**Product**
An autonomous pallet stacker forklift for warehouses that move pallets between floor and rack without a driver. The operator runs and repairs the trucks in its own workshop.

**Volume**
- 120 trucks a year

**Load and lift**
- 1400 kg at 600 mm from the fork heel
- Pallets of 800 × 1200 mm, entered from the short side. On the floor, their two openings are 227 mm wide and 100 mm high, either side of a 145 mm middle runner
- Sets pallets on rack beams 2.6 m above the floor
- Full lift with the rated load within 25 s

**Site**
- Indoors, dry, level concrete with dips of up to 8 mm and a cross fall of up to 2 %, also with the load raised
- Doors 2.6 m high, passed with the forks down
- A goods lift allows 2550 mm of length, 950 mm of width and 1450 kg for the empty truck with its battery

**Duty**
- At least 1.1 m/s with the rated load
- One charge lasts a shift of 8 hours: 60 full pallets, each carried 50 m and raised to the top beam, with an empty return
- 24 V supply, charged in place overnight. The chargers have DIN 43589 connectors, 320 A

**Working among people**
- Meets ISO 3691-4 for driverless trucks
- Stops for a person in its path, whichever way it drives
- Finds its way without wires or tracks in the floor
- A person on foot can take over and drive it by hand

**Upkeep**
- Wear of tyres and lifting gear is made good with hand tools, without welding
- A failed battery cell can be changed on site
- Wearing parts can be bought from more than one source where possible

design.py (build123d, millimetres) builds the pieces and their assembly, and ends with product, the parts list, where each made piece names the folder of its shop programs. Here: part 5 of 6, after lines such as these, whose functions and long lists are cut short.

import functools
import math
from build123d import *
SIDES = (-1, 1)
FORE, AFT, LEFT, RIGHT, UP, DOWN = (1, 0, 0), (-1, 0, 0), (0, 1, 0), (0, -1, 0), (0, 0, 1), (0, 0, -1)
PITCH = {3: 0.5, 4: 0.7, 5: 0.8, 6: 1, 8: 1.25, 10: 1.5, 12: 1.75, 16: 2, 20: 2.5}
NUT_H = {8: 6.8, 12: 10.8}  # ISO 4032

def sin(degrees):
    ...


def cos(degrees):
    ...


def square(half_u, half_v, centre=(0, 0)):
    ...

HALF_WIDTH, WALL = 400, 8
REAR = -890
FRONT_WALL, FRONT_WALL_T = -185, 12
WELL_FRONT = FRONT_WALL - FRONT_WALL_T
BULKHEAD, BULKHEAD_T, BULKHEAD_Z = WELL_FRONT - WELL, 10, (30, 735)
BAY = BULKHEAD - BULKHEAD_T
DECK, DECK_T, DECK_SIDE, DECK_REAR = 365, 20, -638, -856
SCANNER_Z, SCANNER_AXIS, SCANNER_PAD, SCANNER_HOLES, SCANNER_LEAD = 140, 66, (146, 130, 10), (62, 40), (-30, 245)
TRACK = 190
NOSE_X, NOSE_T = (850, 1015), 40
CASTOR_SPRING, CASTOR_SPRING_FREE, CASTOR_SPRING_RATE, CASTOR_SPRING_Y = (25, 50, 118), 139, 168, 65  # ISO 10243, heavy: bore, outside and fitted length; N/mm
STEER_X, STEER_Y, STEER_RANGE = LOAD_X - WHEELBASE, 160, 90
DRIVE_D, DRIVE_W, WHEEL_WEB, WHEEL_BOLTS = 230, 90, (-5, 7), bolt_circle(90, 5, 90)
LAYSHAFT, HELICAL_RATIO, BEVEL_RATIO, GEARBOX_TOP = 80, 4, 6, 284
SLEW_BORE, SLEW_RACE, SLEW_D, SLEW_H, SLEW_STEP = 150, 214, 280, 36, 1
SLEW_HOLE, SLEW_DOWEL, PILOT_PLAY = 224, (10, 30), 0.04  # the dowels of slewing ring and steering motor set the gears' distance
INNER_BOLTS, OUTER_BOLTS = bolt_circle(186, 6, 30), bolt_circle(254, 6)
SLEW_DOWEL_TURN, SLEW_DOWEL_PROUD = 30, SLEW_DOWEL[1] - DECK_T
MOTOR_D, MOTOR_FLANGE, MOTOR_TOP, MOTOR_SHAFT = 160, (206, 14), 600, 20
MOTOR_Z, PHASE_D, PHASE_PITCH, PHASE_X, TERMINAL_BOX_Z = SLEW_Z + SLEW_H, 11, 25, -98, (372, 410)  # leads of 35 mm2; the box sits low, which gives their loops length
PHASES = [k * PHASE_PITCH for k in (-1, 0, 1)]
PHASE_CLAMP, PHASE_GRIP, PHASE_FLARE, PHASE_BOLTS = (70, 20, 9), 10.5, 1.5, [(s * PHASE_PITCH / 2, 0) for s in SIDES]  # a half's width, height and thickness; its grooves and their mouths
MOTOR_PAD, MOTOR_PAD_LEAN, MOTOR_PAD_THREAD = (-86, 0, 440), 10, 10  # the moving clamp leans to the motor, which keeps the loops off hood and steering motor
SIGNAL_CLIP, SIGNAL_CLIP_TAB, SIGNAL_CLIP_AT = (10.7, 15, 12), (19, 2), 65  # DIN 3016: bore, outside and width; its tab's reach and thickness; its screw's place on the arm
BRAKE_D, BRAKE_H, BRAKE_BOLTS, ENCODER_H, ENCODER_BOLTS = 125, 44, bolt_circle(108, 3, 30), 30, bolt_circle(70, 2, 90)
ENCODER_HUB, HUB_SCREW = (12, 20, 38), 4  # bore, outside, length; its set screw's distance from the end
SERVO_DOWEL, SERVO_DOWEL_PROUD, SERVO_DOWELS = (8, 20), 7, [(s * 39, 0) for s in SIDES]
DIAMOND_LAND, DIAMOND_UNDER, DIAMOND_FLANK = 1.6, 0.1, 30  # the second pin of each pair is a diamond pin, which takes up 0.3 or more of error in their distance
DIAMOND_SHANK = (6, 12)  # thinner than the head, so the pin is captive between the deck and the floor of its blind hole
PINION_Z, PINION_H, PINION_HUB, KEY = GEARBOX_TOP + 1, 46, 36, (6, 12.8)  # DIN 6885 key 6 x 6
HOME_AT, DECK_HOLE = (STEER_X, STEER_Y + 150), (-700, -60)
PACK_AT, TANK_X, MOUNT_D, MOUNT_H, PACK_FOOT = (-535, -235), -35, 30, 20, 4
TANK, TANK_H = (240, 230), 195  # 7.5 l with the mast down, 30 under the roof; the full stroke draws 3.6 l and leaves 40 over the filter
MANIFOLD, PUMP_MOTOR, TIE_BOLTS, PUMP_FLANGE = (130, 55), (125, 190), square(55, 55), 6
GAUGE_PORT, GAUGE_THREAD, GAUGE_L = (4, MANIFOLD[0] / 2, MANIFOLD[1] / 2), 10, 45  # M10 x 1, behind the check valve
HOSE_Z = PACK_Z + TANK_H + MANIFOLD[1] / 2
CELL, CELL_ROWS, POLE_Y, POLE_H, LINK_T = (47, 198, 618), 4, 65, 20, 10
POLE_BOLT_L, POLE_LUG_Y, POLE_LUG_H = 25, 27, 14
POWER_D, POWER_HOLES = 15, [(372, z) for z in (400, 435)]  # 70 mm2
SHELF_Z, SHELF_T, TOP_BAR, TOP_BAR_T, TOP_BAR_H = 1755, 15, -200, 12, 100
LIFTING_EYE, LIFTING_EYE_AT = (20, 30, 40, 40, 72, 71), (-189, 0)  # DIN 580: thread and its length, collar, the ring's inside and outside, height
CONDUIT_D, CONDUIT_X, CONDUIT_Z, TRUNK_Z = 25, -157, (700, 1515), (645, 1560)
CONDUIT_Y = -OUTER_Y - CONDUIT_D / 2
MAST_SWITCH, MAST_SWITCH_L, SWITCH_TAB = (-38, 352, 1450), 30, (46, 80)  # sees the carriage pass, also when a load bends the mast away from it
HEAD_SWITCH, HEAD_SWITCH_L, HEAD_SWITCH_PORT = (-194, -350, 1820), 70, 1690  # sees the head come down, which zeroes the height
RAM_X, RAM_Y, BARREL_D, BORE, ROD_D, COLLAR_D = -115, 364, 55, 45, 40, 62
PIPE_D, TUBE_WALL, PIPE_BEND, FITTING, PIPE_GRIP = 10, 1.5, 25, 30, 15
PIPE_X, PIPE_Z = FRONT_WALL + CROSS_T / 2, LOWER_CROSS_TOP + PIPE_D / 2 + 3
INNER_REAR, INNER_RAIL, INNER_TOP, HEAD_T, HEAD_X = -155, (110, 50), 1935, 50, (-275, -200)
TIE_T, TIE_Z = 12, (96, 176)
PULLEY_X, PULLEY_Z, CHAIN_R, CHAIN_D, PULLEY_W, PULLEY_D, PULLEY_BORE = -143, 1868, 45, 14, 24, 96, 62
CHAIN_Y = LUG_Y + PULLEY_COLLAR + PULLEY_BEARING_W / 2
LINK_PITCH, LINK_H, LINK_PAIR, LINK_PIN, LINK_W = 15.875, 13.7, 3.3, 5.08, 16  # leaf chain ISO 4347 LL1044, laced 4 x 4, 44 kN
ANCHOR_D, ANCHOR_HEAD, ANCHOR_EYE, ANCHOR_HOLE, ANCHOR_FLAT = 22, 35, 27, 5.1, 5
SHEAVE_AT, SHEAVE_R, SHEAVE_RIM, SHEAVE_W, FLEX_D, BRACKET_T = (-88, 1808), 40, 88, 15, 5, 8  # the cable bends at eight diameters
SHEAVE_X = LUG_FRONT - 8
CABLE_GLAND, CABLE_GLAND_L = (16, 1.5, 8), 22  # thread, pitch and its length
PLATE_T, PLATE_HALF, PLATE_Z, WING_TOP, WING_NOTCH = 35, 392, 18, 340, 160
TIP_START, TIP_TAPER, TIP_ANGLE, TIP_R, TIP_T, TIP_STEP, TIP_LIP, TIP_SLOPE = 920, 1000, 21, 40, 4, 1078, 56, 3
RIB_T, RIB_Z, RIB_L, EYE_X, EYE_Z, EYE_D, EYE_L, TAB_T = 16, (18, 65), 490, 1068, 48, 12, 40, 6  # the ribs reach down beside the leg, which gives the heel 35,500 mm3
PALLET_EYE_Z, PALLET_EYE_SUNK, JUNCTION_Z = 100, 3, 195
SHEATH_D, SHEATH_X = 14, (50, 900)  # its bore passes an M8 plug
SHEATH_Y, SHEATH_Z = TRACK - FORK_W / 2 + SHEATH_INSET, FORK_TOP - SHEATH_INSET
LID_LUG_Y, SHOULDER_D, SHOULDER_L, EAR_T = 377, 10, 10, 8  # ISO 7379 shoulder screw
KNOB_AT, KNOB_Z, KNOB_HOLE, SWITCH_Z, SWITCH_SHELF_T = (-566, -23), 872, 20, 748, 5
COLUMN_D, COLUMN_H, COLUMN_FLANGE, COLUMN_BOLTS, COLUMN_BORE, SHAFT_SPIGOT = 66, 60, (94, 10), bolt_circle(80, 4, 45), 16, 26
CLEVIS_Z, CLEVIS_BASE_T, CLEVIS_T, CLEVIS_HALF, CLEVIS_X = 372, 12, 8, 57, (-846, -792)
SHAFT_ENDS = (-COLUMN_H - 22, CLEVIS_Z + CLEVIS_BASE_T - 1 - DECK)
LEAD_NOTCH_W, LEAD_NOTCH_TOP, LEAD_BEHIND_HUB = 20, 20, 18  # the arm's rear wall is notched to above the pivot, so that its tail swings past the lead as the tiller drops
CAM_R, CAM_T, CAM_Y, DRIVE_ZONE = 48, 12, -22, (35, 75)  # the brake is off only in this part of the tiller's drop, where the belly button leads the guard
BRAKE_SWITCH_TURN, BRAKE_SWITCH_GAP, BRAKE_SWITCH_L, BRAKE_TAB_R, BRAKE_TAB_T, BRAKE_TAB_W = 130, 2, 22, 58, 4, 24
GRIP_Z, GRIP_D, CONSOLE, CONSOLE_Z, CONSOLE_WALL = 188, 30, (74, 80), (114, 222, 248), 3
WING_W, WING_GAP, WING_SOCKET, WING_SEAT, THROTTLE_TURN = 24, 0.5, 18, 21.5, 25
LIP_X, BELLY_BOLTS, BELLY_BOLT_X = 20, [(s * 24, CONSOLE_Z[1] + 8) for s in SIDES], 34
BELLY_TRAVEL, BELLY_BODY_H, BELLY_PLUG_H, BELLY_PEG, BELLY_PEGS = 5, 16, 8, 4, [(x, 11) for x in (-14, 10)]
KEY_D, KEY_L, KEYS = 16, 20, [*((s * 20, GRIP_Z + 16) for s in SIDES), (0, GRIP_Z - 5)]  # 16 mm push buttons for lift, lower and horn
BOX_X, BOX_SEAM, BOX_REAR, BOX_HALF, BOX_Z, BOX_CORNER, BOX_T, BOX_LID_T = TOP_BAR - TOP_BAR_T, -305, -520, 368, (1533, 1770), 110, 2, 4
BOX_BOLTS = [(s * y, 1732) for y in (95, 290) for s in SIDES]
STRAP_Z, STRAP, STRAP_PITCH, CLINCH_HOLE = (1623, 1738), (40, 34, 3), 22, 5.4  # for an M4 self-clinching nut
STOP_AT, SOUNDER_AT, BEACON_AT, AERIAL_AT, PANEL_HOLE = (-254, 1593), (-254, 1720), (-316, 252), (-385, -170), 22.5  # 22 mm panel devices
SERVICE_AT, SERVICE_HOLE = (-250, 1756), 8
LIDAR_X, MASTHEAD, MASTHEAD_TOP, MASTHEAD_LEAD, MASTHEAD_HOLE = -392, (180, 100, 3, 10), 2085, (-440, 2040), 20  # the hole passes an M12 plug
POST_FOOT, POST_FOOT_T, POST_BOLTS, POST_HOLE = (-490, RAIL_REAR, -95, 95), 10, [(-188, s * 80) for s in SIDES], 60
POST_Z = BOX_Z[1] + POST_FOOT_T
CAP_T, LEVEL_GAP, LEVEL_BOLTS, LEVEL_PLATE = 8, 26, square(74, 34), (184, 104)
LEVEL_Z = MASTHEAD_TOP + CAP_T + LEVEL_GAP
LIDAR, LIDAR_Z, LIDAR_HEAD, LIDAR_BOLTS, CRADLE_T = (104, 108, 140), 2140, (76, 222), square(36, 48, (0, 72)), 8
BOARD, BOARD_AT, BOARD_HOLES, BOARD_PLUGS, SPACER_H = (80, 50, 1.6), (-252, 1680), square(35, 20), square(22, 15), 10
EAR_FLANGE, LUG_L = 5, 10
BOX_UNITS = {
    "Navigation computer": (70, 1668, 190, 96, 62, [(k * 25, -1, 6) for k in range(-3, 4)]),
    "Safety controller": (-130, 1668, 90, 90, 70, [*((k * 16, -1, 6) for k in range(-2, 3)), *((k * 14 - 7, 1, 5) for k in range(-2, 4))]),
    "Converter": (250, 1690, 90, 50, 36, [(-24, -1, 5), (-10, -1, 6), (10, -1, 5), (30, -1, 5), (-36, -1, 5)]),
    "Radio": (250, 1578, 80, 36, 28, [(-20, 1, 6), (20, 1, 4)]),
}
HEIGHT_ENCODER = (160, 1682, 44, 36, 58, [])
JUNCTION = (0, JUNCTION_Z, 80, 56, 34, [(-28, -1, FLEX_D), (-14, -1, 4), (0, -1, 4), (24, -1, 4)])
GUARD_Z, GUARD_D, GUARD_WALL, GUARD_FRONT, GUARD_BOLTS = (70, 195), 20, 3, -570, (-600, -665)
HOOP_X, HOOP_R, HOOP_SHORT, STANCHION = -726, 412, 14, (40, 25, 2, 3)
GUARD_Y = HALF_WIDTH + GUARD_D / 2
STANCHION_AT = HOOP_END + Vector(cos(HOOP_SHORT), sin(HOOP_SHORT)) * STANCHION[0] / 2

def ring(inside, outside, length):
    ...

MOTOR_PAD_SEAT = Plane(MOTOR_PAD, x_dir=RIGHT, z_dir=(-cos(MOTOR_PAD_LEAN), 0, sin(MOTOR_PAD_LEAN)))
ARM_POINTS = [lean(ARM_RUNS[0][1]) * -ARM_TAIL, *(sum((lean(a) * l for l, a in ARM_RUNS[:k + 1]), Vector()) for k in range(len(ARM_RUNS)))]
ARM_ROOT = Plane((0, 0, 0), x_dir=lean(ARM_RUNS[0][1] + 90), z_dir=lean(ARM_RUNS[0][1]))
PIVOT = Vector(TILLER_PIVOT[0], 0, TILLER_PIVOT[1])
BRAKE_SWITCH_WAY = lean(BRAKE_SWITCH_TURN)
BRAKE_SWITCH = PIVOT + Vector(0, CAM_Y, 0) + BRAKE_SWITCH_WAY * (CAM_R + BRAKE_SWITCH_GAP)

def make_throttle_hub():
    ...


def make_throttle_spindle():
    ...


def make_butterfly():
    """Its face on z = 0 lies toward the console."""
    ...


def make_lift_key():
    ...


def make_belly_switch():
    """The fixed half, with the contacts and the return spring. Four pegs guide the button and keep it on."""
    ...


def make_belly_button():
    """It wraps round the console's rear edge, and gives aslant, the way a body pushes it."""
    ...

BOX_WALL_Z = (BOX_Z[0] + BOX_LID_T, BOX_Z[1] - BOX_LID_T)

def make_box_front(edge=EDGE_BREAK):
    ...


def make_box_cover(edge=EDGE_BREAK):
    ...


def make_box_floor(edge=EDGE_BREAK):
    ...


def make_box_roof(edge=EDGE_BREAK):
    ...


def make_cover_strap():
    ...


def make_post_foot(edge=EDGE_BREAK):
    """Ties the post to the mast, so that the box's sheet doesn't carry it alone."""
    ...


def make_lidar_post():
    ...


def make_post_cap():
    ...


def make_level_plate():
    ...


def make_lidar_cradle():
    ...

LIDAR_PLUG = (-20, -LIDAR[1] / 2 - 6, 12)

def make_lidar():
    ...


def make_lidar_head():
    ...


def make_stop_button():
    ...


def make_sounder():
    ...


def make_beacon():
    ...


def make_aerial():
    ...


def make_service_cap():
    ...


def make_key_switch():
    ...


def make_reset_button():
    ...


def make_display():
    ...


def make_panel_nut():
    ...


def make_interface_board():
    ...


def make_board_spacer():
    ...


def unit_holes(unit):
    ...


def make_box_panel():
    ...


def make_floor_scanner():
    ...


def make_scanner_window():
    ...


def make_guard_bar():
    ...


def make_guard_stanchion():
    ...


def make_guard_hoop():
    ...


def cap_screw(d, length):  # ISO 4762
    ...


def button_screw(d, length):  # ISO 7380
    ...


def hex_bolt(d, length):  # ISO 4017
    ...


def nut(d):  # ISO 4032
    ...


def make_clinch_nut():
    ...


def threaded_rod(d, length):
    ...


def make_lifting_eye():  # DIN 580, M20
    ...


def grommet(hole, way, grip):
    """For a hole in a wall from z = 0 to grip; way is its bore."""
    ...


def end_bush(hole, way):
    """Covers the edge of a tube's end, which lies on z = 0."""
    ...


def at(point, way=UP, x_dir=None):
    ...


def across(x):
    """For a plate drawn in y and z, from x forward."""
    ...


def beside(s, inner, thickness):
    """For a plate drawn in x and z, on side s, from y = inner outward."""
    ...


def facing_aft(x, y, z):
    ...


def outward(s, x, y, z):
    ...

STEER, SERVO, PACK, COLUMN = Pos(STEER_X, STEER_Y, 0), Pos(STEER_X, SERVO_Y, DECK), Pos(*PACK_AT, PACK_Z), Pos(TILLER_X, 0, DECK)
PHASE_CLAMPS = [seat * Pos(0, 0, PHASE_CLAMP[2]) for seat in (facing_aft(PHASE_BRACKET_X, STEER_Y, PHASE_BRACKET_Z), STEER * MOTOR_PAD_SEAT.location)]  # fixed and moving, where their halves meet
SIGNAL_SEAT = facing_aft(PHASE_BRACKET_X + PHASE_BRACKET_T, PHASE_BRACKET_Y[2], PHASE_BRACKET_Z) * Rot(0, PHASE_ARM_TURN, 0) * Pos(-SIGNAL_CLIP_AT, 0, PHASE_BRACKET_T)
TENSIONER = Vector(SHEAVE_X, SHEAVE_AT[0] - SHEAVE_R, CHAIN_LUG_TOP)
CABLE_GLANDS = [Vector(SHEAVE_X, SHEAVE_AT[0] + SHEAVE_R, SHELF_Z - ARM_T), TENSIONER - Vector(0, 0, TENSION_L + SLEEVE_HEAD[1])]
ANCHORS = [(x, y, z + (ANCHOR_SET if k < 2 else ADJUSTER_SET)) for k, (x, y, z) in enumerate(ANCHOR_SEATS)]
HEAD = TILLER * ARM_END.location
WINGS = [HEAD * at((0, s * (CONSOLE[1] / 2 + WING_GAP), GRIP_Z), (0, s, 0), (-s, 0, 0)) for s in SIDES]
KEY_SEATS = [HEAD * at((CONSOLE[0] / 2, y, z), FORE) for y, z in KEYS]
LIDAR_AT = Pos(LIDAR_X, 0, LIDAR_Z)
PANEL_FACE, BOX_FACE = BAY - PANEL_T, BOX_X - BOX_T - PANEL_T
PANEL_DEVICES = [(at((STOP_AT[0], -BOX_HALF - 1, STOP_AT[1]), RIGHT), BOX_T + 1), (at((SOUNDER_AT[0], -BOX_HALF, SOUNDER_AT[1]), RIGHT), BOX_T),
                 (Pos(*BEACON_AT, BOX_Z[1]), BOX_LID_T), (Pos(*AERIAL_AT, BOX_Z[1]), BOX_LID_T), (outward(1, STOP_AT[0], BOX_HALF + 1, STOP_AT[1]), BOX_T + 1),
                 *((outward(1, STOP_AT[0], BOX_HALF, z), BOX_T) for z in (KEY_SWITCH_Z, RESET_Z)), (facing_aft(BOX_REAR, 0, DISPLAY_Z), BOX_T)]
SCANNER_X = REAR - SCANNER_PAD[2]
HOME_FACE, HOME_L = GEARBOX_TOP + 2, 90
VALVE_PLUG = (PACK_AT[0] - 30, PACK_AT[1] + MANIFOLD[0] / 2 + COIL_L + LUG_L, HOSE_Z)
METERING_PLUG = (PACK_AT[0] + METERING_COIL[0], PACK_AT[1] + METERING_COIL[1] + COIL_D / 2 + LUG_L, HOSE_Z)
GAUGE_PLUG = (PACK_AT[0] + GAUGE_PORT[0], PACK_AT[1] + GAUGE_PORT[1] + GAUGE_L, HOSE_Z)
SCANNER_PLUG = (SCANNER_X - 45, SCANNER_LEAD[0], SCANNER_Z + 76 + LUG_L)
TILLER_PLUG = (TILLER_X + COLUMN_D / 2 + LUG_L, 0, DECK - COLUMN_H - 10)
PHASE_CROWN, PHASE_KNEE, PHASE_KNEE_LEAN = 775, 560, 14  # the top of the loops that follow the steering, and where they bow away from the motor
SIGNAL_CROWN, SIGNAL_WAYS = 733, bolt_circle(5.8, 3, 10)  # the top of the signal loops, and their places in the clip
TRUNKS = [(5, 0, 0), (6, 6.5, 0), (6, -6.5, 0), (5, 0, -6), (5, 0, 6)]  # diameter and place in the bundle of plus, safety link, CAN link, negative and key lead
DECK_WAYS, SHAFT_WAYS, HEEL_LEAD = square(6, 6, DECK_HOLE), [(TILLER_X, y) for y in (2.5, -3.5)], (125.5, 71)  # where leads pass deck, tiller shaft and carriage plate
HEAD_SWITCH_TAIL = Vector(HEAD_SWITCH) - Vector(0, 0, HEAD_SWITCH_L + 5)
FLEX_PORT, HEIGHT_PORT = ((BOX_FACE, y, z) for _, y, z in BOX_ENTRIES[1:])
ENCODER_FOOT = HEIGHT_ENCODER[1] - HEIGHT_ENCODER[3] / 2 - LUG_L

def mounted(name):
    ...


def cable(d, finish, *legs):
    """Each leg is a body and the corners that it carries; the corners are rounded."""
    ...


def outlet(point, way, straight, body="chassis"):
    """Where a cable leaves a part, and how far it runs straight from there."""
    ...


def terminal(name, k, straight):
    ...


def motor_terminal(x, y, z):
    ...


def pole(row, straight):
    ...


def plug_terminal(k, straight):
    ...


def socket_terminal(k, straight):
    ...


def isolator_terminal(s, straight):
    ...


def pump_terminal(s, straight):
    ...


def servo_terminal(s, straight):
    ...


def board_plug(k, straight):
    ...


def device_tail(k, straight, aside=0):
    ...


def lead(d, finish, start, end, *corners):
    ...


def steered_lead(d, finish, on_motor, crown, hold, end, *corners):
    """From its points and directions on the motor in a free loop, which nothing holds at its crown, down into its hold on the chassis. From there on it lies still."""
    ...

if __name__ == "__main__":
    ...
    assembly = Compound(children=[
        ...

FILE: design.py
        HEAD * at((0, 0, GRIP_Z), RIGHT, FORE) * make_throttle_spindle(),  # Throttle spindle-1
        HEAD * at((0, 0, GRIP_Z), RIGHT, FORE) * make_throttle_hub(),  # Throttle hub-1
        *[place * make_butterfly() for place in WINGS],  # Butterfly
        *[place * Pos(0, 0, WING_SEAT) * button_screw(4, 10) for place in WINGS],  # Butterfly screw
        *[place * make_lift_key() for place in KEY_SEATS],  # Lift key
        *[place * Pos(0, 0, -CONSOLE_WALL - 5) * ring(KEY_D, KEY_D + 4, 4) for place in KEY_SEATS],  # Key nut
        HEAD * Pos(0, 0, CONSOLE_Z[1]) * make_belly_switch(),  # Belly switch-1
        HEAD * Pos(0, 0, CONSOLE_Z[1]) * make_belly_button(),  # Belly button-1
        *[HEAD * at((BELLY_BOLT_X, y, z), FORE) * button_screw(4, 20) for y, z in BELLY_BOLTS],  # Belly screw
        # Control box, post and lidar
        make_box_front(),  # Box front-1
        Pos(0, 0, BOX_Z[0]) * make_box_floor(),  # Box floor-1
        Pos(0, 0, BOX_WALL_Z[1]) * make_box_roof(),  # Box roof-1
        make_box_cover(),  # Box cover-1
        *[Pos(BOX_SEAM, 0, z) * beside(s, BOX_HALF, STRAP[2]) * make_cover_strap() for s in SIDES for z in STRAP_Z],  # Cover strap
        *[outward(s, BOX_SEAM + e * STRAP_PITCH / 2, BOX_HALF + STRAP[2], z) * button_screw(4, 8) for s in SIDES for z in STRAP_Z for e in SIDES],  # Strap screw
        *[outward(s, BOX_SEAM + e * STRAP_PITCH / 2, BOX_HALF - BOX_T, z) * Rot(180, 0, 0) * make_clinch_nut() for s in SIDES for z in STRAP_Z for e in SIDES],  # Strap nut
        across(BOX_FACE) * make_box_panel(),  # Box panel-1
        *[facing_aft(BOX_FACE, y, z) * cap_screw(8, 20) for y, z in BOX_BOLTS],  # Box screw
        mounted("Navigation computer"),  # Navigation computer-1
        mounted("Safety controller"),  # Safety controller-1
        mounted("Converter"),  # Converter-1
        mounted("Radio"),  # Radio-1
        *[facing_aft(BOX_FACE - EAR_FLANGE, y, z) * cap_screw(5, 10) for unit in BOX_UNITS.values() for y, z in unit_holes(unit)],  # Unit screw
        *[facing_aft(BOX_FACE, *BOARD_AT) * Pos(u, v, 0) * make_board_spacer() for u, v in BOARD_HOLES],  # Board spacer
        facing_aft(BOX_FACE - SPACER_H, *BOARD_AT) * make_interface_board(),  # Interface board-1
        *[facing_aft(BOX_FACE - SPACER_H - BOARD[2], *BOARD_AT) * Pos(u, v, 0) * cap_screw(3, 6) for u, v in BOARD_HOLES],  # Board screw
        *[PANEL_DEVICES[k][0] * make_stop_button() for k in (0, 4)],  # Stop button
        *[PANEL_DEVICES[k][0] * Pos(0, 0, -1) * ring(PANEL_HOLE, 66, 1) for k in (0, 4)],  # Stop disc
        PANEL_DEVICES[1][0] * make_sounder(),  # Sounder-1
        PANEL_DEVICES[2][0] * make_beacon(),  # Beacon-1
        PANEL_DEVICES[3][0] * make_aerial(),  # Aerial-1
        PANEL_DEVICES[5][0] * make_key_switch(),  # Key switch-1
        PANEL_DEVICES[6][0] * make_reset_button(),  # Reset button-1
        PANEL_DEVICES[7][0] * make_display(),  # Display-1
        at((SERVICE_AT[0], -BOX_HALF, SERVICE_AT[1]), RIGHT) * make_service_cap(),  # Service cap-1
        *[place * Pos(0, 0, -sheet - 6) * make_panel_nut() for place, sheet in PANEL_DEVICES],  # Panel nut
        Pos(0, 0, BOX_Z[1]) * make_post_foot(),  # Post foot-1
        *[Pos(x, y, POST_Z) * hex_bolt(10, 25) for x, y in POST_BOLTS],  # Post bolt
        Pos(*LIFTING_EYE_AT, POST_Z) * make_lifting_eye(),  # Lifting eye-1
        Pos(LIDAR_X, 0, POST_Z) * make_lidar_post(),  # Lidar post-1
        Pos(LIDAR_X, 0, MASTHEAD_TOP) * make_post_cap(),  # Post cap-1
        *[Pos(LIDAR_X + x, y, MASTHEAD_TOP + 60) * threaded_rod(8, 60) for x, y in LEVEL_BOLTS],  # Level rod
        *[Pos(LIDAR_X + x, y, z) * nut(8) for z in (MASTHEAD_TOP + CAP_T, LEVEL_Z - NUT_H[8], LEVEL_Z + CAP_T) for x, y in LEVEL_BOLTS],  # Level nut
        Pos(LIDAR_X, 0, LEVEL_Z) * make_level_plate(),  # Level plate-1
        LIDAR_AT * across(LIDAR[0] / 2) * make_lidar_cradle(),  # Lidar cradle-1
        LIDAR_AT * make_lidar(),  # Lidar-1
        LIDAR_AT * make_lidar_head(),  # Lidar head-1
        *[LIDAR_AT * at((LIDAR[0] / 2 + CRADLE_T, y, z), FORE) * button_screw(6, 16) for y, z in LIDAR_BOLTS],  # Lidar screw
        # Floor scanner and guard
        facing_aft(SCANNER_X, 0, SCANNER_Z) * make_floor_scanner(),  # Floor scanner-1
        at((SCANNER_X - SCANNER_AXIS, 0, SCANNER_Z + 12), DOWN) * make_scanner_window(),  # Scanner window-1
        *[facing_aft(SCANNER_X - EAR_FLANGE, y, SCANNER_Z + z) * cap_screw(5, 12) for y, z in square(*SCANNER_HOLES)],  # Scanner screw
        *[Pos(GUARD_FRONT, s * GUARD_Y, z) * Rot(90 - s * 90, 0, 0) * make_guard_bar() for s in SIDES for z in GUARD_Z],  # Guard bar
        *[Pos(STANCHION_AT.X, s * STANCHION_AT.Y, sum(GUARD_Z) / 2) * Rot(0, 0, s * HOOP_SHORT) * make_guard_stanchion() for s in SIDES],  # Guard stanchion
        *[Pos(HOOP_X, 0, z) * make_guard_hoop() for z in GUARD_Z],  # Guard hoop
        *[outward(s, x, GUARD_Y + GUARD_D / 2, z) * button_screw(8, 30) for s in SIDES for z in GUARD_Z for x in GUARD_BOLTS],  # Guard screw
        # Grommets
        Pos(*DECK_HOLE, DECK - DECK_T) * grommet(40, 32, DECK_T),  # Deck grommet-1
        *[at((BAY, y, z), FORE) * grommet(30, 22, BULKHEAD_T) for y, z in ((CONDUIT_Y, TRUNK_Z[0]), (-RAM_Y, HOSE_Z))],  # Bulkhead grommet
        *[at((BAY, y, z), FORE) * grommet(25, POWER_D + 2, BULKHEAD_T) for y, z in POWER_HOLES],  # Power grommet
        *[at((CONDUIT_X, CONDUIT_Y, z), way) * end_bush(CONDUIT_D - 2 * TUBE_WALL, 20) for z, way in zip(CONDUIT_Z, (DOWN, UP))],  # Conduit bush
        *[COLUMN * at((0, 0, z), way) * end_bush(COLUMN_BORE, 13) for z, way in zip(SHAFT_ENDS, (DOWN, UP))],  # Shaft bush
        at((WELL_FRONT, CONDUIT_Y, TRUNK_Z[0]), FORE) * grommet(30, 22, FRONT_WALL_T),  # Wall grommet-1
        facing_aft(BOX_X, CONDUIT_Y, TRUNK_Z[1]) * grommet(30, 22, BOX_T),  # Box grommet-1
        *[facing_aft(BOX_X, y, z) * grommet(14, 5, BOX_T) for y, z in ((-CONDUIT_Y, TRUNK_Z[1]), (HEAD_SWITCH[1], HEAD_SWITCH_PORT))],  # Switch grommet
        *[at(point, FORE) * grommet(14, 9, WALL) for point in ((REAR, *SCANNER_LEAD), FLEX_PORT, HEIGHT_PORT)],  # Lead grommet
        at((MASTHEAD_LEAD[0], -MASTHEAD[1] / 2, MASTHEAD_LEAD[1]), LEFT) * grommet(MASTHEAD_HOLE, 7, MASTHEAD[2]),  # Post grommet-1
    ])

    # ---- Cables
    PLUS, MINUS, PHASE, SIGNAL, WHITE = "red rubber", "black rubber", "orange rubber", "#303234 rubber", "white rubber"

    def chain(s):
        rear, front, y, end = PULLEY_X - CHAIN_R, PULLEY_X + CHAIN_R, s * CHAIN_Y, ANCHOR_EYE + LINK_PITCH + LINK_H / 2
        over = [["inner mast", [PULLEY_X - CHAIN_R * cos(a), y, PULLEY_Z + CHAIN_R * sin(a)], [sin(a), 0, cos(a)]] for a in range(0, 181, 30)]
        return {"d": CHAIN_D, "finish": "blackened steel", "through": [["chassis", [rear, y, ANCHORS[0][2] + end], UP], *over, ["carriage", [front, y, ANCHORS[2][2] + end], DOWN]]}

    def on_head(z, x=0, y=0):
        return (HEAD * Pos(x, y, z)).position

    def trunk(k, finish, start, in_bay, bay_x, box_x, in_box, end):
        """From the bay past the battery, up the conduit and into the control box."""
        d, aside, inward = TRUNKS[k]
        x, y, low, high = CONDUIT_X - inward, CONDUIT_Y + aside, TRUNK_Z[0] + inward, TRUNK_Z[1] - inward
        return lead(d, finish, start, end, *in_bay, (bay_x, y, low), (x, y, low), (x, y, high), (box_x, y, high), *in_box)

    def riser(k, low, high):
        """Four leads pass the deck's grommet side by side."""
        return [(*DECK_WAYS[k], z) for z in (low, high)]

    def phase_lead(k):
        """Class 6 cable with a PUR sheath, for flexing on seven diameters. Between its two clamps it stands in a loop over the steering axis, which swings aside and narrows as the motor turns."""
        fixed, moving = (Plane(place * Pos(-PHASES[k], 0, 0)) for place in PHASE_CLAMPS)
        half, knee = PHASE_CLAMP[1] / 2, Vector(STEER_X + PHASE_X, STEER_Y + PHASES[k], PHASE_KNEE)
        on_motor = [motor_terminal(PHASE_X, PHASES[k], TERMINAL_BOX_Z[1]), *((moving.origin + moving.y_dir * (s * half), moving.y_dir) for s in SIDES),
                    (knee, (-sin(MOTOR_PAD_LEAN), 0, cos(MOTOR_PAD_LEAN)))]
        return steered_lead(PHASE_D, PHASE, on_motor, PHASE_CROWN, outlet(fixed.origin + fixed.y_dir * half, DOWN, 46), terminal("Traction controller", k + 2, 20))

    def signal_lead(k, start, drop, end, *corners):
        """Class 6 cable, which stands in a loop between the motor's top and the signal clip."""
        hold = SIGNAL_SEAT * Pos(-SIGNAL_CLIP_TAB[0], SIGNAL_CLIP[2] / 2, SIGNAL_CLIP[1] / 2)
        return steered_lead(5, SIGNAL, [start], SIGNAL_CROWN, outlet(hold.position + Vector(SIGNAL_WAYS[k]), DOWN, drop), end, *corners)

    def fork_lead(s, k):
        """Runs inside the fork, through its sheath."""
        y, z, behind = s * SHEATH_Y, SHEATH_Z, -PLATE_T - JUNCTION[4] / 2
        return lead(4, SIGNAL, outlet((EYE_X - 15, s * TRACK, EYE_Z), AFT, 12, "carriage"), terminal("Junction box", k, 47), (NOSE_X[1] + 5, s * (TRACK - 45), 68), (TIP_START + 60, y, 71), (TIP_START - 10, y, z),
                    (SHEATH_X[0] - 8, y, z), (12, s * HEEL_LEAD[0], HEEL_LEAD[1]), (behind, s * HEEL_LEAD[0], HEEL_LEAD[1]), (behind, s * HEEL_LEAD[0], 110))

    sheave_y, sheave_z = SHEAVE_AT
    flex = cable(FLEX_D, WHITE, (*terminal("Safety controller", 4, 72), (-239, *FLEX_PORT[1:]), (SHEAVE_X, *FLEX_PORT[1:]), (SHEAVE_X, FLEX_PORT[1], SHELF_Z)))
    flex["through"] += [["inner mast", [SHEAVE_X, sheave_y + SHEAVE_R * cos(a), sheave_z + SHEAVE_R * sin(a)], [0, -sin(a), cos(a)]] for a in range(0, 181, 30)]
    flex["through"] += cable(FLEX_D, WHITE, ("tensioner", TENSIONER, CABLE_GLANDS[1] - Vector(0, 0, CABLE_GLAND_L)),
                             ("carriage", (SHEAVE_X, TENSIONER.Y, 158), (-122, TENSIONER.Y, 138), (-122, -96, 124), (-70, -84, 120), *terminal("Junction box", 0, 37)[:0:-1]))["through"]
    turret_top = CLEVIS_Z + CLEVIS_BASE_T + 16
    # Class 6 cable with a PUR sheath. Between the arm and the shaft's bush it is free, and bows out through the arm's notch as the tiller drops.
    behind_hub = [(-LEAD_BEHIND_HUB, SHAFT_WAYS[0][1], v) for v in (55, 30)]
    tiller_lead = cable(6, SIGNAL, ("tiller", on_head(GRIP_Z - 18 - LUG_L), *(PIVOT + point for point in ARM_POINTS[-2:0:-1]),
                                    *(PIVOT + ARM_ROOT.from_local_coords(point) for point in ((0, 0, 100), *behind_hub))))
    tiller_lead["through"] += cable(tiller_lead["d"], SIGNAL, ("tiller turret", (*SHAFT_WAYS[0], CLEVIS_Z + CLEVIS_BASE_T)),
                                    ("chassis", (*SHAFT_WAYS[0], 235), *riser(1, 345, 371), (-583, -50, 481), (-548, -36, 506), (-476, 76, 572), *terminal("Safety drive module", 8, 13)[:0:-1]))["through"]
    brake_switch_lead = cable(4, SIGNAL, (*outlet(BRAKE_SWITCH + BRAKE_SWITCH_WAY * (BRAKE_SWITCH_L + 5), BRAKE_SWITCH_WAY, 7, "tiller turret"), (-764, CAM_Y, turret_top),
                                          (-785, SHAFT_WAYS[1][1], turret_top), (*SHAFT_WAYS[1], turret_top)),
                              ("chassis", (*SHAFT_WAYS[1], 230), *riser(3, 347, 367), (-628, -53, 421), (-555, -46, 476), (-442, 150, 617), *terminal("Safety drive module", 9, 8)[:0:-1]))

    # Rails. 24 V power, fused at 300 A, in 70 mm2: battery, 320 A plug (which also goes onto the charger), 350 A isolator, main fuse and two contactors in series. From there 35 mm2 to the traction (250 A)
    #   and pump (250 A) controllers, which share the 300 A, and a 40 A fuse to the steering controller.
    #   24 V control, 7 A, in 2.5 mm2: from the first contactor's live stud through a 10 A fuse and the key relay to the safety drive module, the vehicle controller and, through that, the converter.
    #   The key's first contact feeds the relay's coil; turned off, it leaves the computer 30 s to shut down, and then all of this rail is dead.
    #   0 V: each of the three, and the relay, has its own wire to the negative block, and that has one to the stud of the traction controller on which the battery's negative ends.
    #   The CAN ports are isolated, so that no signal lead between controllers carries supply current.
    #   24 V isolated, 4 A: from the converter, in two-core leads, to all that is in the control box.
    # Traction motor and its encoder's first output: traction controller. Steering motor and its encoder: steering controller. Pump motor and proportional lowering valve (1.2 A): pump controller. Horn and tiller sensor: vehicle controller.
    # Safety drive module, in: floor scanner, the encoder's second output, steering angle and home sensor, belly contacts, tiller brake switch, pressure sensor (overload, slack chain), the contactors' mirror contacts.
    #   Out, on its own wires: both contactor coils, brake (1.3 A), the seat valve that allows lowering, and torque-off of traction and steering. It passes the tiller head's CAN on to the vehicle controller.
    # Safety controller: both stop buttons, the key's manual and automatic contacts, reset button, height encoder, head and mast switches, fork tip and pallet sensors. Its two channels run down the second trunk to the safety drive module.
    # Lidar, radio and display: navigation computer, whose CAN runs down the third trunk. Beacon and sounder: interface board, switched by the computer.
    cables = [
        *(chain(s) for s in SIDES),
        cable(16, "black rubber", ("chassis", (PACK_AT[0] + 30, -RAM_Y, HOSE_Z), (BULKHEAD + 55, -RAM_Y, HOSE_Z), (BULKHEAD + 105, -RAM_Y, PIPE_Z), (PIPE_X - 42, -RAM_Y, PIPE_Z))),  # pressure hose
        # Battery and power
        lead(POWER_D, PLUS, pole(0, 55), plug_terminal(0, 67)),
        lead(POWER_D, MINUS, pole(-1, 55), plug_terminal(1, 67)),
        lead(POWER_D, PLUS, socket_terminal(0, 26), isolator_terminal(1, 25), (-350, 366, 455), *((x, *POWER_HOLES[1]) for x in (-369, -436)), (-512, 345, 596), (-512, 250, 792), (-524, 90, 824)),
        lead(POWER_D, PLUS, isolator_terminal(-1, 19), terminal("Main fuse", 0, 45), (-478, -193, 780)),

        lead(POWER_D, PLUS, terminal("Main fuse", 1, 99), terminal("Safety contactor", 0, 29)),
        lead(POWER_D, PLUS, terminal("Safety contactor", 1, 53), terminal("Contactor", 0, 53)),
        lead(11, PLUS, terminal("Contactor", 2, 3), terminal("Traction controller", 1, 3)),
        lead(11, PLUS, terminal("Contactor", 1, 24), terminal("Pump controller", 3, 19)),
        lead(7, PLUS, terminal("Contactor", 3, 26), terminal("Steering controller", 0, 18), (-447, 200, 761)),
        lead(POWER_D, MINUS, socket_terminal(1, 25), terminal("Traction controller", 5, 80), (-354, 370, 423), *((x, *POWER_HOLES[0]) for x in (-374, -450)), (-483, 331, 554)),
        lead(11, MINUS, terminal("Traction controller", 0, 34), terminal("Pump controller", 2, 28), (-454, 9, 579)),
        lead(7, MINUS, terminal("Traction controller", 7, 54), terminal("Steering controller", 3, 171), (-493, 248, 397), (-514, 313, 608)),
        # Control supply
        lead(5, PLUS, terminal("Safety contactor", 2, 7), terminal("Key relay", 0, 9), (-434, -110, 756)),
        lead(5, PLUS, terminal("Key relay", 3, 16), terminal("Vehicle controller", 1, 14), (-424, 73, 595)),
        lead(5, PLUS, terminal("Key relay", 4, 21), terminal("Safety drive module", 14, 30), (-473, 19, 619), (-471, 90, 727)),
        trunk(0, PLUS, terminal("Vehicle controller", 6, 23), [(-420, 123, 579), (-420, -255, 586)], -474, -239, [(-242, -80, 1552)], terminal("Converter", 0, 21)),
        trunk(4, SIGNAL, terminal("Key relay", 1, 12), [(-448, -106, 739)], -455, -242, [(-291, 114, 1584), (-288, 197, 1662)], device_tail(5, 5, -5)),  # the relay's coil, through the key
        lead(5, MINUS, terminal("Traction controller", 10, 20), terminal("Negative block", 0, 10), (-422, -93, 391)),
        lead(5, MINUS, terminal("Negative block", 1, 17), terminal("Vehicle controller", 9, 10), (-417, -174, 403), (-417, 84, 393), (-427, 124, 380), (-412, 216, 377)),
        lead(5, MINUS, terminal("Negative block", 3, 9), terminal("Key relay", 2, 8), (-427, -68, 595)),
        lead(5, MINUS, terminal("Negative block", 4, 13), terminal("Safety drive module", 15, 42)),
        trunk(3, MINUS, terminal("Negative block", 2, 8), [], -429, -234, [(-242, -266, 1583), (-231, 165, 1617)], terminal("Converter", 4, 11)),
        # Motors; the six loops over the traction motor follow the steering, and all other leads keep out of their way
        *(phase_lead(k) for k in range(len(PHASES))),
        signal_lead(2, motor_terminal(15, -10, MOTOR_TOP + BRAKE_H + ENCODER_H), 26, terminal("Traction controller", 6, 10), (-468, 229, 569)),
        lead(11, PLUS, terminal("Pump controller", 0, 8), pump_terminal(1, 34)),
        lead(11, MINUS, terminal("Pump controller", 1, 12), pump_terminal(-1, 31)),
        lead(5, SIGNAL, outlet(METERING_PLUG, LEFT, 9), terminal("Pump controller", 5, 50), (-591, -116, 583), (-504, -91, 424)),  # proportional valve
        lead(7, PHASE, servo_terminal(1, 14), terminal("Steering controller", 1, 23), (-477, 101, 759), (-449, 259, 758)),
        lead(5, SIGNAL, servo_terminal(-1, 10), terminal("Steering controller", 2, 13), (-483, 99, 766), (-454, 275, 761)),
        # Vehicle controller
        lead(5, SIGNAL, terminal("Traction controller", 8, 42), terminal("Vehicle controller", 0, 187), (-480, 224, 404)),
        lead(5, SIGNAL, terminal("Steering controller", 4, 3), terminal("Vehicle controller", 4, 4), (-426, 309, 561)),
        lead(5, SIGNAL, terminal("Pump controller", 4, 18), terminal("Vehicle controller", 5, 13), (-415, 307, 556)),
        lead(5, SIGNAL, terminal("Horn", 0, 34), terminal("Vehicle controller", 3, 6), (-420, 176, 753), (-429, 234, 728), (-448, 249, 616)),
        lead(5, SIGNAL, terminal("Safety drive module", 12, 8), terminal("Vehicle controller", 2, 6), (-441, 274, 560)),
        lead(5, SIGNAL, outlet(TILLER_PLUG, FORE, 14), terminal("Vehicle controller", 7, 18), *riser(2, 327, 375), (-534, -55, 369)),
        trunk(2, SIGNAL, terminal("Vehicle controller", 8, 24), [(-426, -338, 400)], -428, -247, [], terminal("Navigation computer", 3, 20)),
        # Safety circuit
        trunk(1, SIGNAL, terminal("Safety drive module", 2, 22), [(-476, 122, 750)], -465, -232, [], terminal("Safety controller", 0, 18)),
        lead(5, SIGNAL, terminal("Contactor", 4, 13), terminal("Safety drive module", 0, 16), (-433, 98, 751)),
        lead(5, SIGNAL, terminal("Safety contactor", 3, 20), terminal("Safety drive module", 1, 12), (-428, 123, 756)),
        signal_lead(0, motor_terminal(45, 0, MOTOR_TOP + BRAKE_H), 32, terminal("Safety drive module", 5, 31), (-488, 247, 593), (-461, 225, 741)),  # brake
        signal_lead(1, motor_terminal(15, 10, MOTOR_TOP + BRAKE_H + ENCODER_H), 46, terminal("Safety drive module", 6, 44), (-494, 274, 600), (-444, 246, 756)),  # speed
        lead(5, SIGNAL, terminal("Safety drive module", 10, 6), terminal("Traction controller", 9, 28), (-488, 200, 508), (-478, 199, 388)),
        lead(5, SIGNAL, terminal("Safety drive module", 13, 6), terminal("Steering controller", 5, 36), (-433, 251, 588)),
        lead(5, SIGNAL, outlet(VALVE_PLUG, LEFT, 7), terminal("Safety drive module", 3, 21), (-450, 160, 747)),
        lead(5, SIGNAL, outlet(GAUGE_PLUG, LEFT, 7), terminal("Safety drive module", 4, 30), (-446, 149, 773)),
        lead(5, SIGNAL, outlet((*HOME_AT, HOME_FACE + HOME_L + 5), UP, 7), terminal("Safety drive module", 11, 7)),
        lead(5, SIGNAL, outlet(SCANNER_PLUG, UP, SCANNER_LEAD[1] - SCANNER_PLUG[2]), terminal("Safety drive module", 7, 41), (-791, *SCANNER_LEAD), *riser(0, 348, 364), (-567, -47, 481), (-542, -30, 502), (-447, 121, 587)),
        tiller_lead,
        brake_switch_lead,
        *(cable(2, finish, ("tiller", on_head(CONSOLE_Z[1] - BELLY_PLUG_H, x), on_head(GRIP_Z + 16, x))) for finish, x in ((PLUS, -4), (MINUS, 4))),  # belly switch
        *(cable(2, finish, ("tiller", on_head(z + rise, CONSOLE[0] / 2 - KEY_L, y), on_head(z + rise - 6, 2, y / 2))) for y, z in KEYS for finish, rise in ((PLUS, 2), (MINUS, -2))),  # lift, lower and horn keys
        lead(5, SIGNAL, device_tail(0, 2), terminal("Safety controller", 1, 37)),  # stop buttons
        lead(4, SIGNAL, device_tail(4, 7), terminal("Safety controller", 8, 29), (-362, -80, 1662)),
        lead(4, SIGNAL, device_tail(5, 2, 5), terminal("Safety controller", 9, 16)),  # key switch
        lead(4, SIGNAL, device_tail(6, 3), terminal("Safety controller", 10, 6), (-265, 252, 1694), (-262, 94, 1740), (-247, -87, 1741)),  # reset button
        # Control box
        lead(6, PLUS, terminal("Converter", 1, 22), terminal("Navigation computer", 6, 39)),
        lead(5, PLUS, terminal("Converter", 2, 14), terminal("Safety controller", 2, 29), (-289, 107, 1600)),
        lead(5, PLUS, board_plug(1, 55), terminal("Converter", 3, 27), (-295, 111, 1612)),
        lead(5, SIGNAL, board_plug(2, 16), terminal("Navigation computer", 4, 26), (-275, -147, 1582)),
        lead(4, SIGNAL, board_plug(4, 50), device_tail(2, 14)),  # beacon
        lead(4, SIGNAL, board_plug(3, 15), device_tail(1, 7)),  # sounder
        lead(6, SIGNAL, terminal("Navigation computer", 0, 16), terminal("Safety controller", 3, 20), (-257, -31, 1586)),
        lead(6, SIGNAL, terminal("Navigation computer", 2, 11), terminal("Radio", 0, 12), (-265, 60, 1584), (-287, 167, 1604), (-267, 292, 1662)),
        lead(4, SIGNAL, device_tail(3, 12), terminal("Radio", 1, 29), (-332, 139, 1663)),  # aerial
        lead(5, SIGNAL, device_tail(7, 6), terminal("Navigation computer", 5, 32)),  # display
        lead(6, WHITE, outlet(Vector(LIDAR_PLUG) + LIDAR_AT.position, RIGHT, 24), terminal("Navigation computer", 1, 75),
             (LIDAR_X - 5, -84, 2090), (MASTHEAD_LEAD[0], -84, MASTHEAD_LEAD[1]), (MASTHEAD_LEAD[0], -20, MASTHEAD_LEAD[1]), (LIDAR_X, 0, 1950), (LIDAR_X, 0, 1761)),
        # Mast and carriage
        lead(5, SIGNAL, outlet((TOP_BAR + 12, HEIGHT_ENCODER[0], ENCODER_FOOT), DOWN, ENCODER_FOOT - HEIGHT_PORT[2]), terminal("Safety controller", 7, 48), (-231, *HEIGHT_PORT[1:]), (-304, 26, 1595), (-303, -120, 1711)),
        cable(1, "steel", ("chassis", (INNER_REAR + TIE_T / 2, HEIGHT_ENCODER[0], ENCODER_FOOT)), ("inner mast", (INNER_REAR + TIE_T / 2, HEIGHT_ENCODER[0], TIE_Z[1]))),  # measuring wire
        lead(4, SIGNAL, outlet(Vector(MAST_SWITCH) - Vector(MAST_SWITCH_L + 5, 0, 0), AFT, 15), terminal("Safety controller", 6, 19), (-87, 346, 1480), (-75, 398, 1510), (-130, 398, TRUNK_Z[1]),
             (-172, -CONDUIT_Y, TRUNK_Z[1]), (-224, -CONDUIT_Y, TRUNK_Z[1]), (-289, 166, 1712)),
        lead(4, SIGNAL, outlet(HEAD_SWITCH_TAIL, DOWN, HEAD_SWITCH_TAIL.Z - HEAD_SWITCH_PORT), terminal("Safety controller", 5, 19), (-226, HEAD_SWITCH[1], HEAD_SWITCH_PORT)),
        flex,
        fork_lead(-1, 1),
        fork_lead(1, 3),
        lead(4, SIGNAL, outlet((-PALLET_EYE_SUNK - EYE_L - 5, 0, PALLET_EYE_Z), AFT, 15, "carriage"), terminal("Junction box", 2, 12), (-63, 0, 122)),
    ]

    # ---- Pieces
    S235, S355, DC01, C45, STAINLESS, ALUMINIUM = "mild steel S235", "structural steel S355", "steel DC01", "steel C45", "stainless steel 304", "aluminium 5052-H32"
    RED, BLACK, YELLOW, ZINC = "#d42a1c paint", "#26282a paint", "#f0b010 paint", "zinc steel"
    DARK_PLASTIC, RED_PLASTIC, GREY_PLASTIC = "#303234 plastic", "#d42a1c plastic", "#b8bcb8 plastic"

    def made(material, finish, *names):
        return {name: {"folder": name.lower().replace(" ", "_"), "material": material, "finish": finish} for name in names}

    def bought(name, material, finish, grams=None, *threads, **words):
        return {"bought": name, "material": material, "finish": finish, **({"grams": grams} if grams else {}), **({"threads": list(threads)} if threads else {}), **words}

    def standard(code, *names, **words):
        return {name: {"bought": code, **words} for name in names}

    def thread(male, d, start, way, length, pitch=None):
        return {"male": male, "d": d, "pitch": pitch or PITCH[d], "from": list(start), "to": list(Vector(start) + Vector(way) * length)}

    def hub_thread(inside, outside, length):
        return thread(False, 4, (0, outside / 2, length - HUB_SCREW), RIGHT, (outside - inside) / 2)

    def shoulder(length):
        return bought(f"ISO 7379 shoulder screw 10 x {length}, M8", "steel", "blackened steel", None, thread(True, 8, (0, 0, 0), DOWN, 8))

    def sensor(name, length):
        return bought(name, "brass", "nickel", round(0.6 * length), thread(True, EYE_D, (0, 0, 0), DOWN, length, 1))

    def device(name, finish, grams, sheet):
        return bought(name, "PC", finish, grams, thread(True, 22, (0, 0, 0), DOWN, sheet + 12, 1.5))

    GEARBOX, MOTOR, BRAKE = "helical-bevel wheel gearbox 24:1, 500 Nm, oil bath", "AC traction motor 24 V 2.3 kW 2600 rpm", "spring-applied disc brake 24 V 30 W 16 Nm"
    SERVO_UNIT, SLEWING = "servo motor 24 V 240 W with absolute encoder and planetary gearbox 50:1", "sealed four-point slewing ring bearing 150 x 280"
    POWER_PACK = "hydraulic power pack 24 V 3 kW, 10.5 l/min, relief valve sealed at 145 bar, seat valve and proportional lowering valve, 9 l tank filled to 7.5 l"
    CASTOR_UNIT = f"spring-loaded heavy-duty swivel castor 140 x 50, 700 kg, with two die springs, each {CASTOR_SPRING_RATE} N/mm and {CASTOR_SPRING_FREE} mm free"
    GAS_SPRING = "damped gas spring 22/10, 85 stroke, 650 N, extending at 0.1 m/s and at 0.03 m/s over the last 25 mm"
    LIDAR_UNIT, SCANNER = "navigation lidar 360 deg, 24 V 20 W, Ethernet", "safety laser scanner 24 V 8 W, 3 m field, two safety outputs"
    ENCODER, ANGLE_SENSOR = "hollow-shaft safety encoder 24 V, two separate outputs", "hollow-shaft angle sensor 24 V, two channels"
    HEAD_MODULE = "tiller head module 24 V, CAN: throttle sensor with centring spring and key inputs; it passes the belly contacts on"
    BELLY_UNIT, CONNECTOR = "belly button switch 24 V, two contacts, 5 mm stroke, with return spring", "battery connector DIN 43589, 320 A, socket and plug with handle"
    pieces = {
        **made(S235, RED, "Right wall", "Left wall", "Wall band", "Bulkhead", "Battery floor", "Battery chock", "Castor mount", "Scanner pad", "Lid lug", "Lid rest", "Hood post",
               "Tiller arm", "Tiller hub", "Tiller rest", "Spring ear", "Brake cam", "Socket pad"),
        **made(S235, RED, "Case bottom", "Case side", "Case end"),  # coated with acid-proof polyethylene powder
        **made(S355, RED, "Front wall", "Drive deck", "Sill", "Leg", "Leg cheek", "Leg nose", "Bogie plate"),
        **made(S355, ZINC, "Skid"),
        **made(S355, BLACK, "Outer rail", "Inner rail", "Left inner rail"),
        **made(S355, BLACK, "Mast foot", "Lower crossmember", "Middle crossmember", "Mast shelf", "Top bar", "Mast head", "Mast tie", "Pulley lug", "Roller stop", "Stub", "Pulley stub",
               "Carriage plate", "Roller hanger", "Chain lug", "Fork", "Fork rib", "Tip plate", "Cylinder base", "Cylinder tube", "Cylinder collar", "Tiller shaft", "Clevis base", "Clevis cheek"),
        **made(S235, BLACK, "Screen bar", "Shield post", "Conduit", "Switch tab", "Neck bracket", "Right shield", "Left shield", "Cable arm", "Cable duct", "Duct stay", "Fork sheath", "Tip rim", "Eye tab", "Isolator shelf", "Hood stay", "Post foot",
               "Spring foot", "Buffer bridge", "Brake tab", "Gutter", "Box floor", "Box roof", "Lidar post", "Post cap", "Level plate", "Lidar cradle", "Guard bar"),
        **made(DC01, BLACK, "Box front", "Box cover"),
        **made(S235, YELLOW, "Guard stanchion", "Guard hoop"),
        **made(S235, ZINC, "Axle sleeve", "Axle washer", "Pinion washer", "Sheave bracket", "Cable clamp", "Phase bracket", "Cross pipe", "Drop pipe"),
        **made("spring steel", ZINC, "Tension spring"),
        **made(C45, "blackened steel", "Load axle", "Bogie pin", "Tiller pin", "Chain pulley", "Gland", "Stop ring", "Tiller column"),
        **made("alloy steel 42CrMo4", "blackened steel", "Ring gear", "Steering pinion"),
        **made("alloy steel 42CrMo4", "#c8c08c zinc", "Chain anchor", "Chain adjuster"),
        **made("hardened shaft steel", "chrome", "Plunger"),
        **made("ductile iron", "cast iron", "Piston"),
        **made(STAINLESS, "stainless steel", "Castor shim", "Skid shim", "Screen strip", "Cover strap", "Throttle spindle"),
        **made(ALUMINIUM, "aluminium", "Controller panel", "Box panel"),
        **made("aluminium A356", RED, "Tiller yoke"),
        **made("ABS", DARK_PLASTIC, "Hood", "Step cover", "Battery lid"),
        **made("foam", "black rubber", "Tiller liner"),
        **made("PA12", DARK_PLASTIC, "Tiller console", "Phase clamp"),
        **made("PA12", RED_PLASTIC, "Butterfly"),
        **made("acetal (POM)", "white plastic", "Side pad", "Cable sheave", "Tension sleeve", "Friction washer"),
        **made("PC", "clear", "Screen"),
        **made("FR4", "green", "Interface board"),
        **standard("ISO4762 M3x6", "Board screw"),
        **standard("ISO4762 M4x10", "Encoder screw"),
        **standard("ISO4762 M5x10", "Controller screw", "Unit screw", "Height encoder screw", "Shelf screw", "Isolator screw", "Gutter screw", "Phase bracket screw", "Signal clip screw with thread lock"),
        **standard("ISO4762 M5x12", "Clamp screw", "Junction screw", "Scanner screw"),
        **standard("ISO4762 M5x16", "Console screw"),
        **standard("ISO4762 M5x25", "Cable keeper", "Phase clamp screw with thread lock"),
        **standard("ISO4762 M6x12", "Panel screw", "Socket screw"),
        **standard("ISO4762 M6x16", "Arm screw"),
        **standard("ISO4762 M6x20", "Pinion screw", "Bracket screw"),
        **standard("ISO4762 M6x25", "Gearmotor screw", "Column screw"),
        **standard("ISO4762 M6x55", "Brake screw"),
        **standard("ISO4762 M6x70", "Pump screw"),
        **standard("ISO4762 M8x12", "Pack screw"),
        **standard("ISO4762 M8x20", "Box screw"),
        **standard("ISO4762 M10x30", "Castor bolt"),
        **standard("ISO4762 M10x40", "Slewing screw"),
        **standard("ISO4762 M10x90", "Motor screw"),
        **standard("ISO4762 M12x40", "Skid screw"),
        **standard("ISO7380 M4x8", "Strap screw"),
        **standard("ISO7380 M4x10", "Butterfly screw"),
        **standard("ISO7380 M4x20", "Belly screw", finish="blackened steel"),
        **standard("CLINCH M4", "Strap nut"),
        **standard("ISO7380 M5x10", "Duct screw", finish="blackened steel"),
        **standard("ISO7380 M6x12", "Shield screw", finish="blackened steel"),
        **standard("ISO7380 M6x16", "Lidar screw", finish="blackened steel"),
        **standard("ISO7380 M6x16", "Screen screw", "Step screw", "Hood screw", "Yoke screw"),
        **standard("ISO7380 M8x30", "Guard screw", finish="blackened steel"),
        **standard("ISO4017 M8x16", "Neck bolt"),
        **standard("ISO4017 M8x35", "Stop bolt"),
        **standard("ISO4017 M8x45", "Chain keeper"),
        **standard("ISO4017 M10x16", "Wing bolt", finish="blackened steel"),
        **standard("ISO4017 M10x16", "Rail bolt"),
        **standard("ISO4017 M10x25", "Post bolt", finish="blackened steel"),
        **standard("ISO4017 M12x25", "Wheel bolt"),
        **standard("ISO4017 M12x30", "Mast bolt"),
        **standard("ISO4017 M16x80", "Plunger bolt", finish="blackened steel"),
        **standard("TAPPING 2.9x9.5", "Throttle screw"),
        **standard("ISO7089 M5", "Phase clamp washer"),
        **standard("ISO7089 M6", "Step washer", "Hood washer"),
        **standard("ISO4026 M4x4", "Hub screw"),
        **standard("ISO4026 M4x6", "Sensor set screw", "Axle set screw"),
        **standard("ISO4026 M8x8", "Cylinder set screw"),
        **standard("ROD M8x60", "Level rod"),
        **standard("ISO4032 M8", "Level nut"),
        **standard("ISO4032 M12", "Anchor nut"),
        **standard("ISO7089 M12", "Mast washer"),
        **standard("ISO2338 16x40", "Swing stop"),
        **standard("ISO2338 10x30", "Slewing dowel"),
        **standard("ISO2338 8x20", "Gearmotor dowel"),
        **standard("DIN6799 12", "Bogie clip", "Tiller clip"),
        **standard("BEARING 6204", "Wheel bearing inner", "Wheel bearing outer"),
        **{name: bought("ball bearing 6006-2RS, 30 x 55 x 13", "steel", "steel") for name in ("Column bearing inner", "Column bearing outer")},
        **standard("ORING 49x3", "Gland O-ring", material="rubber NBR"),
        **standard("ORING 147x2", "Motor O-ring", material="rubber NBR"),
        "Lid pivot": shoulder(SHOULDER_L), "Spring pivot": shoulder(SHOULDER_L), "Sheave screw": shoulder(SHEAVE_W + 1),
        "Bogie stop": bought("hardened pull dowel pin ISO 8735 12 x 24", "steel", "steel"),
        **{f"{name} diamond pin": bought(f"hardened diamond locating pin, head {d - DIAMOND_UNDER:g} x {height}, press-fit shank {DIAMOND_SHANK[0]} x {DIAMOND_SHANK[1]}", "steel", "steel")
           for name, d, height in (("Slewing", SLEW_DOWEL[0], SLEW_DOWEL_PROUD), ("Gearmotor", SERVO_DOWEL[0], SERVO_DOWEL_PROUD))},
        "Pad shim": bought("shim ring 12.5 x 30 x 1", "steel", "steel"),
        "Bogie shim": bought("pack of shim rings DIN 988 16 x 22, 3 mm", "steel", "steel"), "Bogie washer": bought("shim ring DIN 988 16 x 22 x 1", "steel", "steel"),
        **{name: bought("circlip DIN 471 - 35", "spring steel", "blackened steel", flexible=True) for name in ("Stub circlip", "Pulley circlip")},
        "Sleeve circlip": bought("circlip DIN 471 - 16", "spring steel", "blackened steel", flexible=True),
        "Cable gland": bought("split cable gland M16 x 1.5 with strain relief, for a plugged 5 mm cable", "PA6", DARK_PLASTIC, 8, thread(True, CABLE_GLAND[0], (0, 0, 0), DOWN, CABLE_GLAND[2], CABLE_GLAND[1])),
        "Shaft circlip": bought("circlip DIN 471 - 30", "spring steel", "blackened steel", flexible=True),
        "Load wheel": bought("load wheel 85 x 84, polyurethane on steel", "steel", "#d8482c plastic", 1500),
        "Drive wheel": bought("drive wheel 230 x 90, polyurethane on iron", "cast iron", "#d8482c plastic", 9000),
        "Signal clip": bought("DIN 3016 rubber-lined cable clip 10 x 12", "steel", ZINC, 7),
        "Castor plate": bought(CASTOR_UNIT, "steel", ZINC, 1100), "Castor fork": bought(CASTOR_UNIT, "steel", ZINC), "Castor wheel": bought(CASTOR_UNIT, "cast iron", "#d8482c plastic", 2400),
        "Castor arm": bought(CASTOR_UNIT, "steel", ZINC), "Castor spring": bought(CASTOR_UNIT, "spring steel", RED, 850),
        "Gearbox housing": bought(GEARBOX, "cast iron", "#4a4e52 paint", 20000, *(thread(False, 10, (x, y, GEARBOX_TOP), DOWN, 19) for x, y in INNER_BOLTS)),
        "Wheel shaft": bought(GEARBOX, "steel", "steel", 4000, *(thread(False, 12, (x, y, WHEEL_WEB[1]), UP, 16) for x, y in WHEEL_BOLTS)),
        **{name: bought(GEARBOX, "steel", "steel") for name in ("Layshaft", "Input pinion", "Input bearing", "Hub bearing", "Tail bearing", "Layshaft bearing")},
        "Traction motor": bought(MOTOR, "steel", "#8c9094 paint", 18000, *(thread(False, 6, (x, y, MOTOR_TOP), DOWN, 14) for x, y in BRAKE_BOLTS),
                                 *(thread(False, 5, MOTOR_PAD_SEAT.from_local_coords(centre), -MOTOR_PAD_SEAT.z_dir, MOTOR_PAD_THREAD) for centre in PHASE_BOLTS)),
        "Traction rotor": bought(MOTOR, "steel", "steel", 8000),
        "Brake": bought(BRAKE, "steel", ZINC, 3000, *(thread(False, 4, (x, y, BRAKE_H), DOWN, 10) for x, y in ENCODER_BOLTS)), "Brake disc": bought(BRAKE, "steel", "blackened steel", 300),
        "Motor encoder": bought(ENCODER, "aluminium", DARK_PLASTIC, 170), "Encoder hub": bought(ENCODER, "steel", "steel", 60, hub_thread(*ENCODER_HUB)),
        "Slewing inner ring": bought(SLEWING, "steel", "steel"),
        "Slewing outer ring": bought(SLEWING, "steel", "steel", None, *(thread(False, 10, (x, y, SLEW_H + SLEW_STEP), DOWN, 24) for x, y in OUTER_BOLTS)),
        "Steering gearmotor": bought(SERVO_UNIT, "aluminium", BLACK, 4000), "Steering shaft": bought(SERVO_UNIT, "steel", "steel", 700, thread(False, 6, (0, 0, PINION_Z + 1 - DECK), UP, 18)),
        "Home sensor": sensor("inductive sensor M12, 24 V, range 4 mm", HOME_L), "Fork tip sensor": sensor("photoelectric sensor M12, 24 V", EYE_L), "Pallet sensor": sensor("photoelectric sensor M12, 24 V", EYE_L),
        "Head switch": sensor("photoelectric sensor M12, 24 V, 100 mm range", HEAD_SWITCH_L),
        "Mast switch": sensor("short inductive sensor M12, 24 V, non-flush, range 10 mm", MAST_SWITCH_L), "Brake switch": sensor("short inductive safety sensor M12, 24 V, two outputs", BRAKE_SWITCH_L),
        "Wave spring": bought("wave spring washer 38 x 46 x 0.8, four waves, 200 N", "spring steel", "blackened steel", flexible=True),
        "Sensor nut": bought("lock nut M12 x 1", "brass", "nickel", None, thread(False, EYE_D, (0, 0, 0), UP, 4, 1)),
        "Oil tank": bought(POWER_PACK, "steel", "#b8bcb8 paint", 11000, *(thread(False, 6, (x, y, TANK_H), DOWN, 12) for x, y in TIE_BOLTS)), "Pump motor": bought(POWER_PACK, "steel", BLACK, 13000),
        "Pump manifold": bought(POWER_PACK, "aluminium", "aluminium", 5900, thread(False, GAUGE_THREAD, GAUGE_PORT, RIGHT, 12, 1)),
        "Pressure sensor": bought("pressure sensor 250 bar, 24 V, two channels, M10 x 1", STAINLESS, "stainless steel", 50, thread(True, GAUGE_THREAD, (0, 0, 0), DOWN, 10, 1)),
        "Rubber mount": bought("anti-vibration mount 30 x 20, M8 male and female", "steel", "black rubber", 45, thread(True, 8, (0, 0, 0), DOWN, DECK_T), thread(False, 8, (0, 0, MOUNT_H), DOWN, 10)),
        "Battery socket": bought(CONNECTOR, "PA6", DARK_PLASTIC, 550), "Battery plug": bought(CONNECTOR, "PA6", DARK_PLASTIC, 600),
        "Main fuse": bought("fuse 300 A in its holder", "PA6", GREY_PLASTIC, 120),
        "Safety contactor": bought("line contactor 24 V 350 A, 12 W coil, mirror contact, with a 10 A fuse at its live stud", "PA6", DARK_PLASTIC, 700),
        "Contactor": bought("line contactor 24 V 350 A, 12 W coil, mirror contact, with a 40 A fuse at its switched stud", "PA6", DARK_PLASTIC, 700),
        "Safety drive module": bought("safety controller 24 V 8 W, PL d, with speed monitor and six tested 2 A outputs", "PC", "#f0b010 plastic", 400),
        "Horn": bought("horn 24 V 5 W", "PA6", DARK_PLASTIC, 100),
        "Steering controller": bought("steering servo controller 24 V 40 A with safe torque off and angle output, CAN", "aluminium", "#30507c plastic", 600),
        "Pump controller": bought("DC pump controller 24 V 250 A with a 2 A proportional valve driver, CAN", "aluminium", DARK_PLASTIC, 1300),
        "Traction controller": bought("AC traction controller 24 V 250 A with safe torque off, CAN", "aluminium", "#30507c plastic", 1900),
        "Vehicle controller": bought("vehicle controller 24 V 5 W with fused outputs, CAN", "PA6", GREY_PLASTIC, 400),
        "Key relay": bought("relay 24 V 30 A with 30 s of drop-out delay, in its socket", "PA6", DARK_PLASTIC, 80),
        "Negative block": bought("covered busbar, five terminals, 60 A", "PA6", DARK_PLASTIC, 60),
        "Isolator": bought("emergency battery isolator switch 350 A", "PA6", DARK_PLASTIC, 550, thread(True, 8, (0, 0, KNOB_Z - SWITCH_Z), UP, 10)),
        "Isolator knob": bought("mushroom knob M8", "PA6", RED_PLASTIC, 20, thread(False, 8, (0, 0, 0), UP, 12)),
        "Cell": bought("lead traction cell 2 PzS, 2 V 270 Ah", "PP", GREY_PLASTIC, 18000, *(thread(False, 10, (0, s * POLE_Y, CELL[2] + POLE_H), DOWN, 19) for s in SIDES)),
        **{f"{name} link": bought(f"fully insulated flexible cell connector {pitch} mm, 70 mm2", "copper", "black rubber", grams) for name, pitch, grams in (("Long", 68, 90), ("Short", 47, 70))},
        "Pole lug": bought("fully insulated end connector 70 mm2, M10", "copper", "black rubber", 60),
        "Pole bolt": bought("insulated pole screw M10 x 25", "steel", DARK_PLASTIC, 25, thread(True, 10, (0, 0, 0), DOWN, POLE_BOLT_L)),
        "Guide bush": bought("wrapped plain bush 40 x 44 x 20", "bronze", "bronze"), "Hub bush": bought("wrapped plain bush 16 x 18 x 15", "bronze", "bronze"),
        "Piston seal": bought("piston seal 45 x 37 x 6.3", "rubber NBR", "blue rubber"),
        "Rod seal": bought("rod seal 40 x 48 x 6.3", "rubber NBR", "blue rubber"), "Wiper": bought("wiper seal 40 x 48 x 7", "rubber NBR", "black rubber"),
        "Burst valve": bought("elbow fitting 10L, taper thread M14 x 1.5, with hose-burst valve", "steel", ZINC, None, thread(True, 14, (RAM_X - BARREL_D / 2 - PIPE_X, 0, 0), FORE, 11, 1.5)),
        "Bleed valve": bought("bleed valve, taper thread M8 x 1", "steel", ZINC, None, thread(True, 8, (0, 0, 0), DOWN, 8, 1)),
        "Flow valve": bought("tee fitting 10L with lowering flow limiter", "steel", ZINC),
        **{name: bought("sealed mast roller bearing 35 x 83.5 x 30", "steel", "steel") for name in ("Mast roller", "Mast roller inner")},
        **{name: bought("sealed mast roller bearing 35 x 73.5 x 30", "steel", "steel") for name in ("Carriage roller", "Carriage roller inner")},
        **{name: bought("full-complement roller bearing SL18 3007 C3, 35 x 62 x 20, packed with grease", "steel", "steel") for name in ("Pulley bearing outer", "Pulley bearing inner")},
        "Pulley seal": bought("Nilos sealing ring 6007 AV", "steel", ZINC),
        "End link": bought("inner link that ends a leaf chain LL1044", "steel", "blackened steel"),
        "Anchor pin": bought("hardened connecting pin for leaf chain LL1044, 5.08 mm, with head and split pin hole", "steel", "steel"),
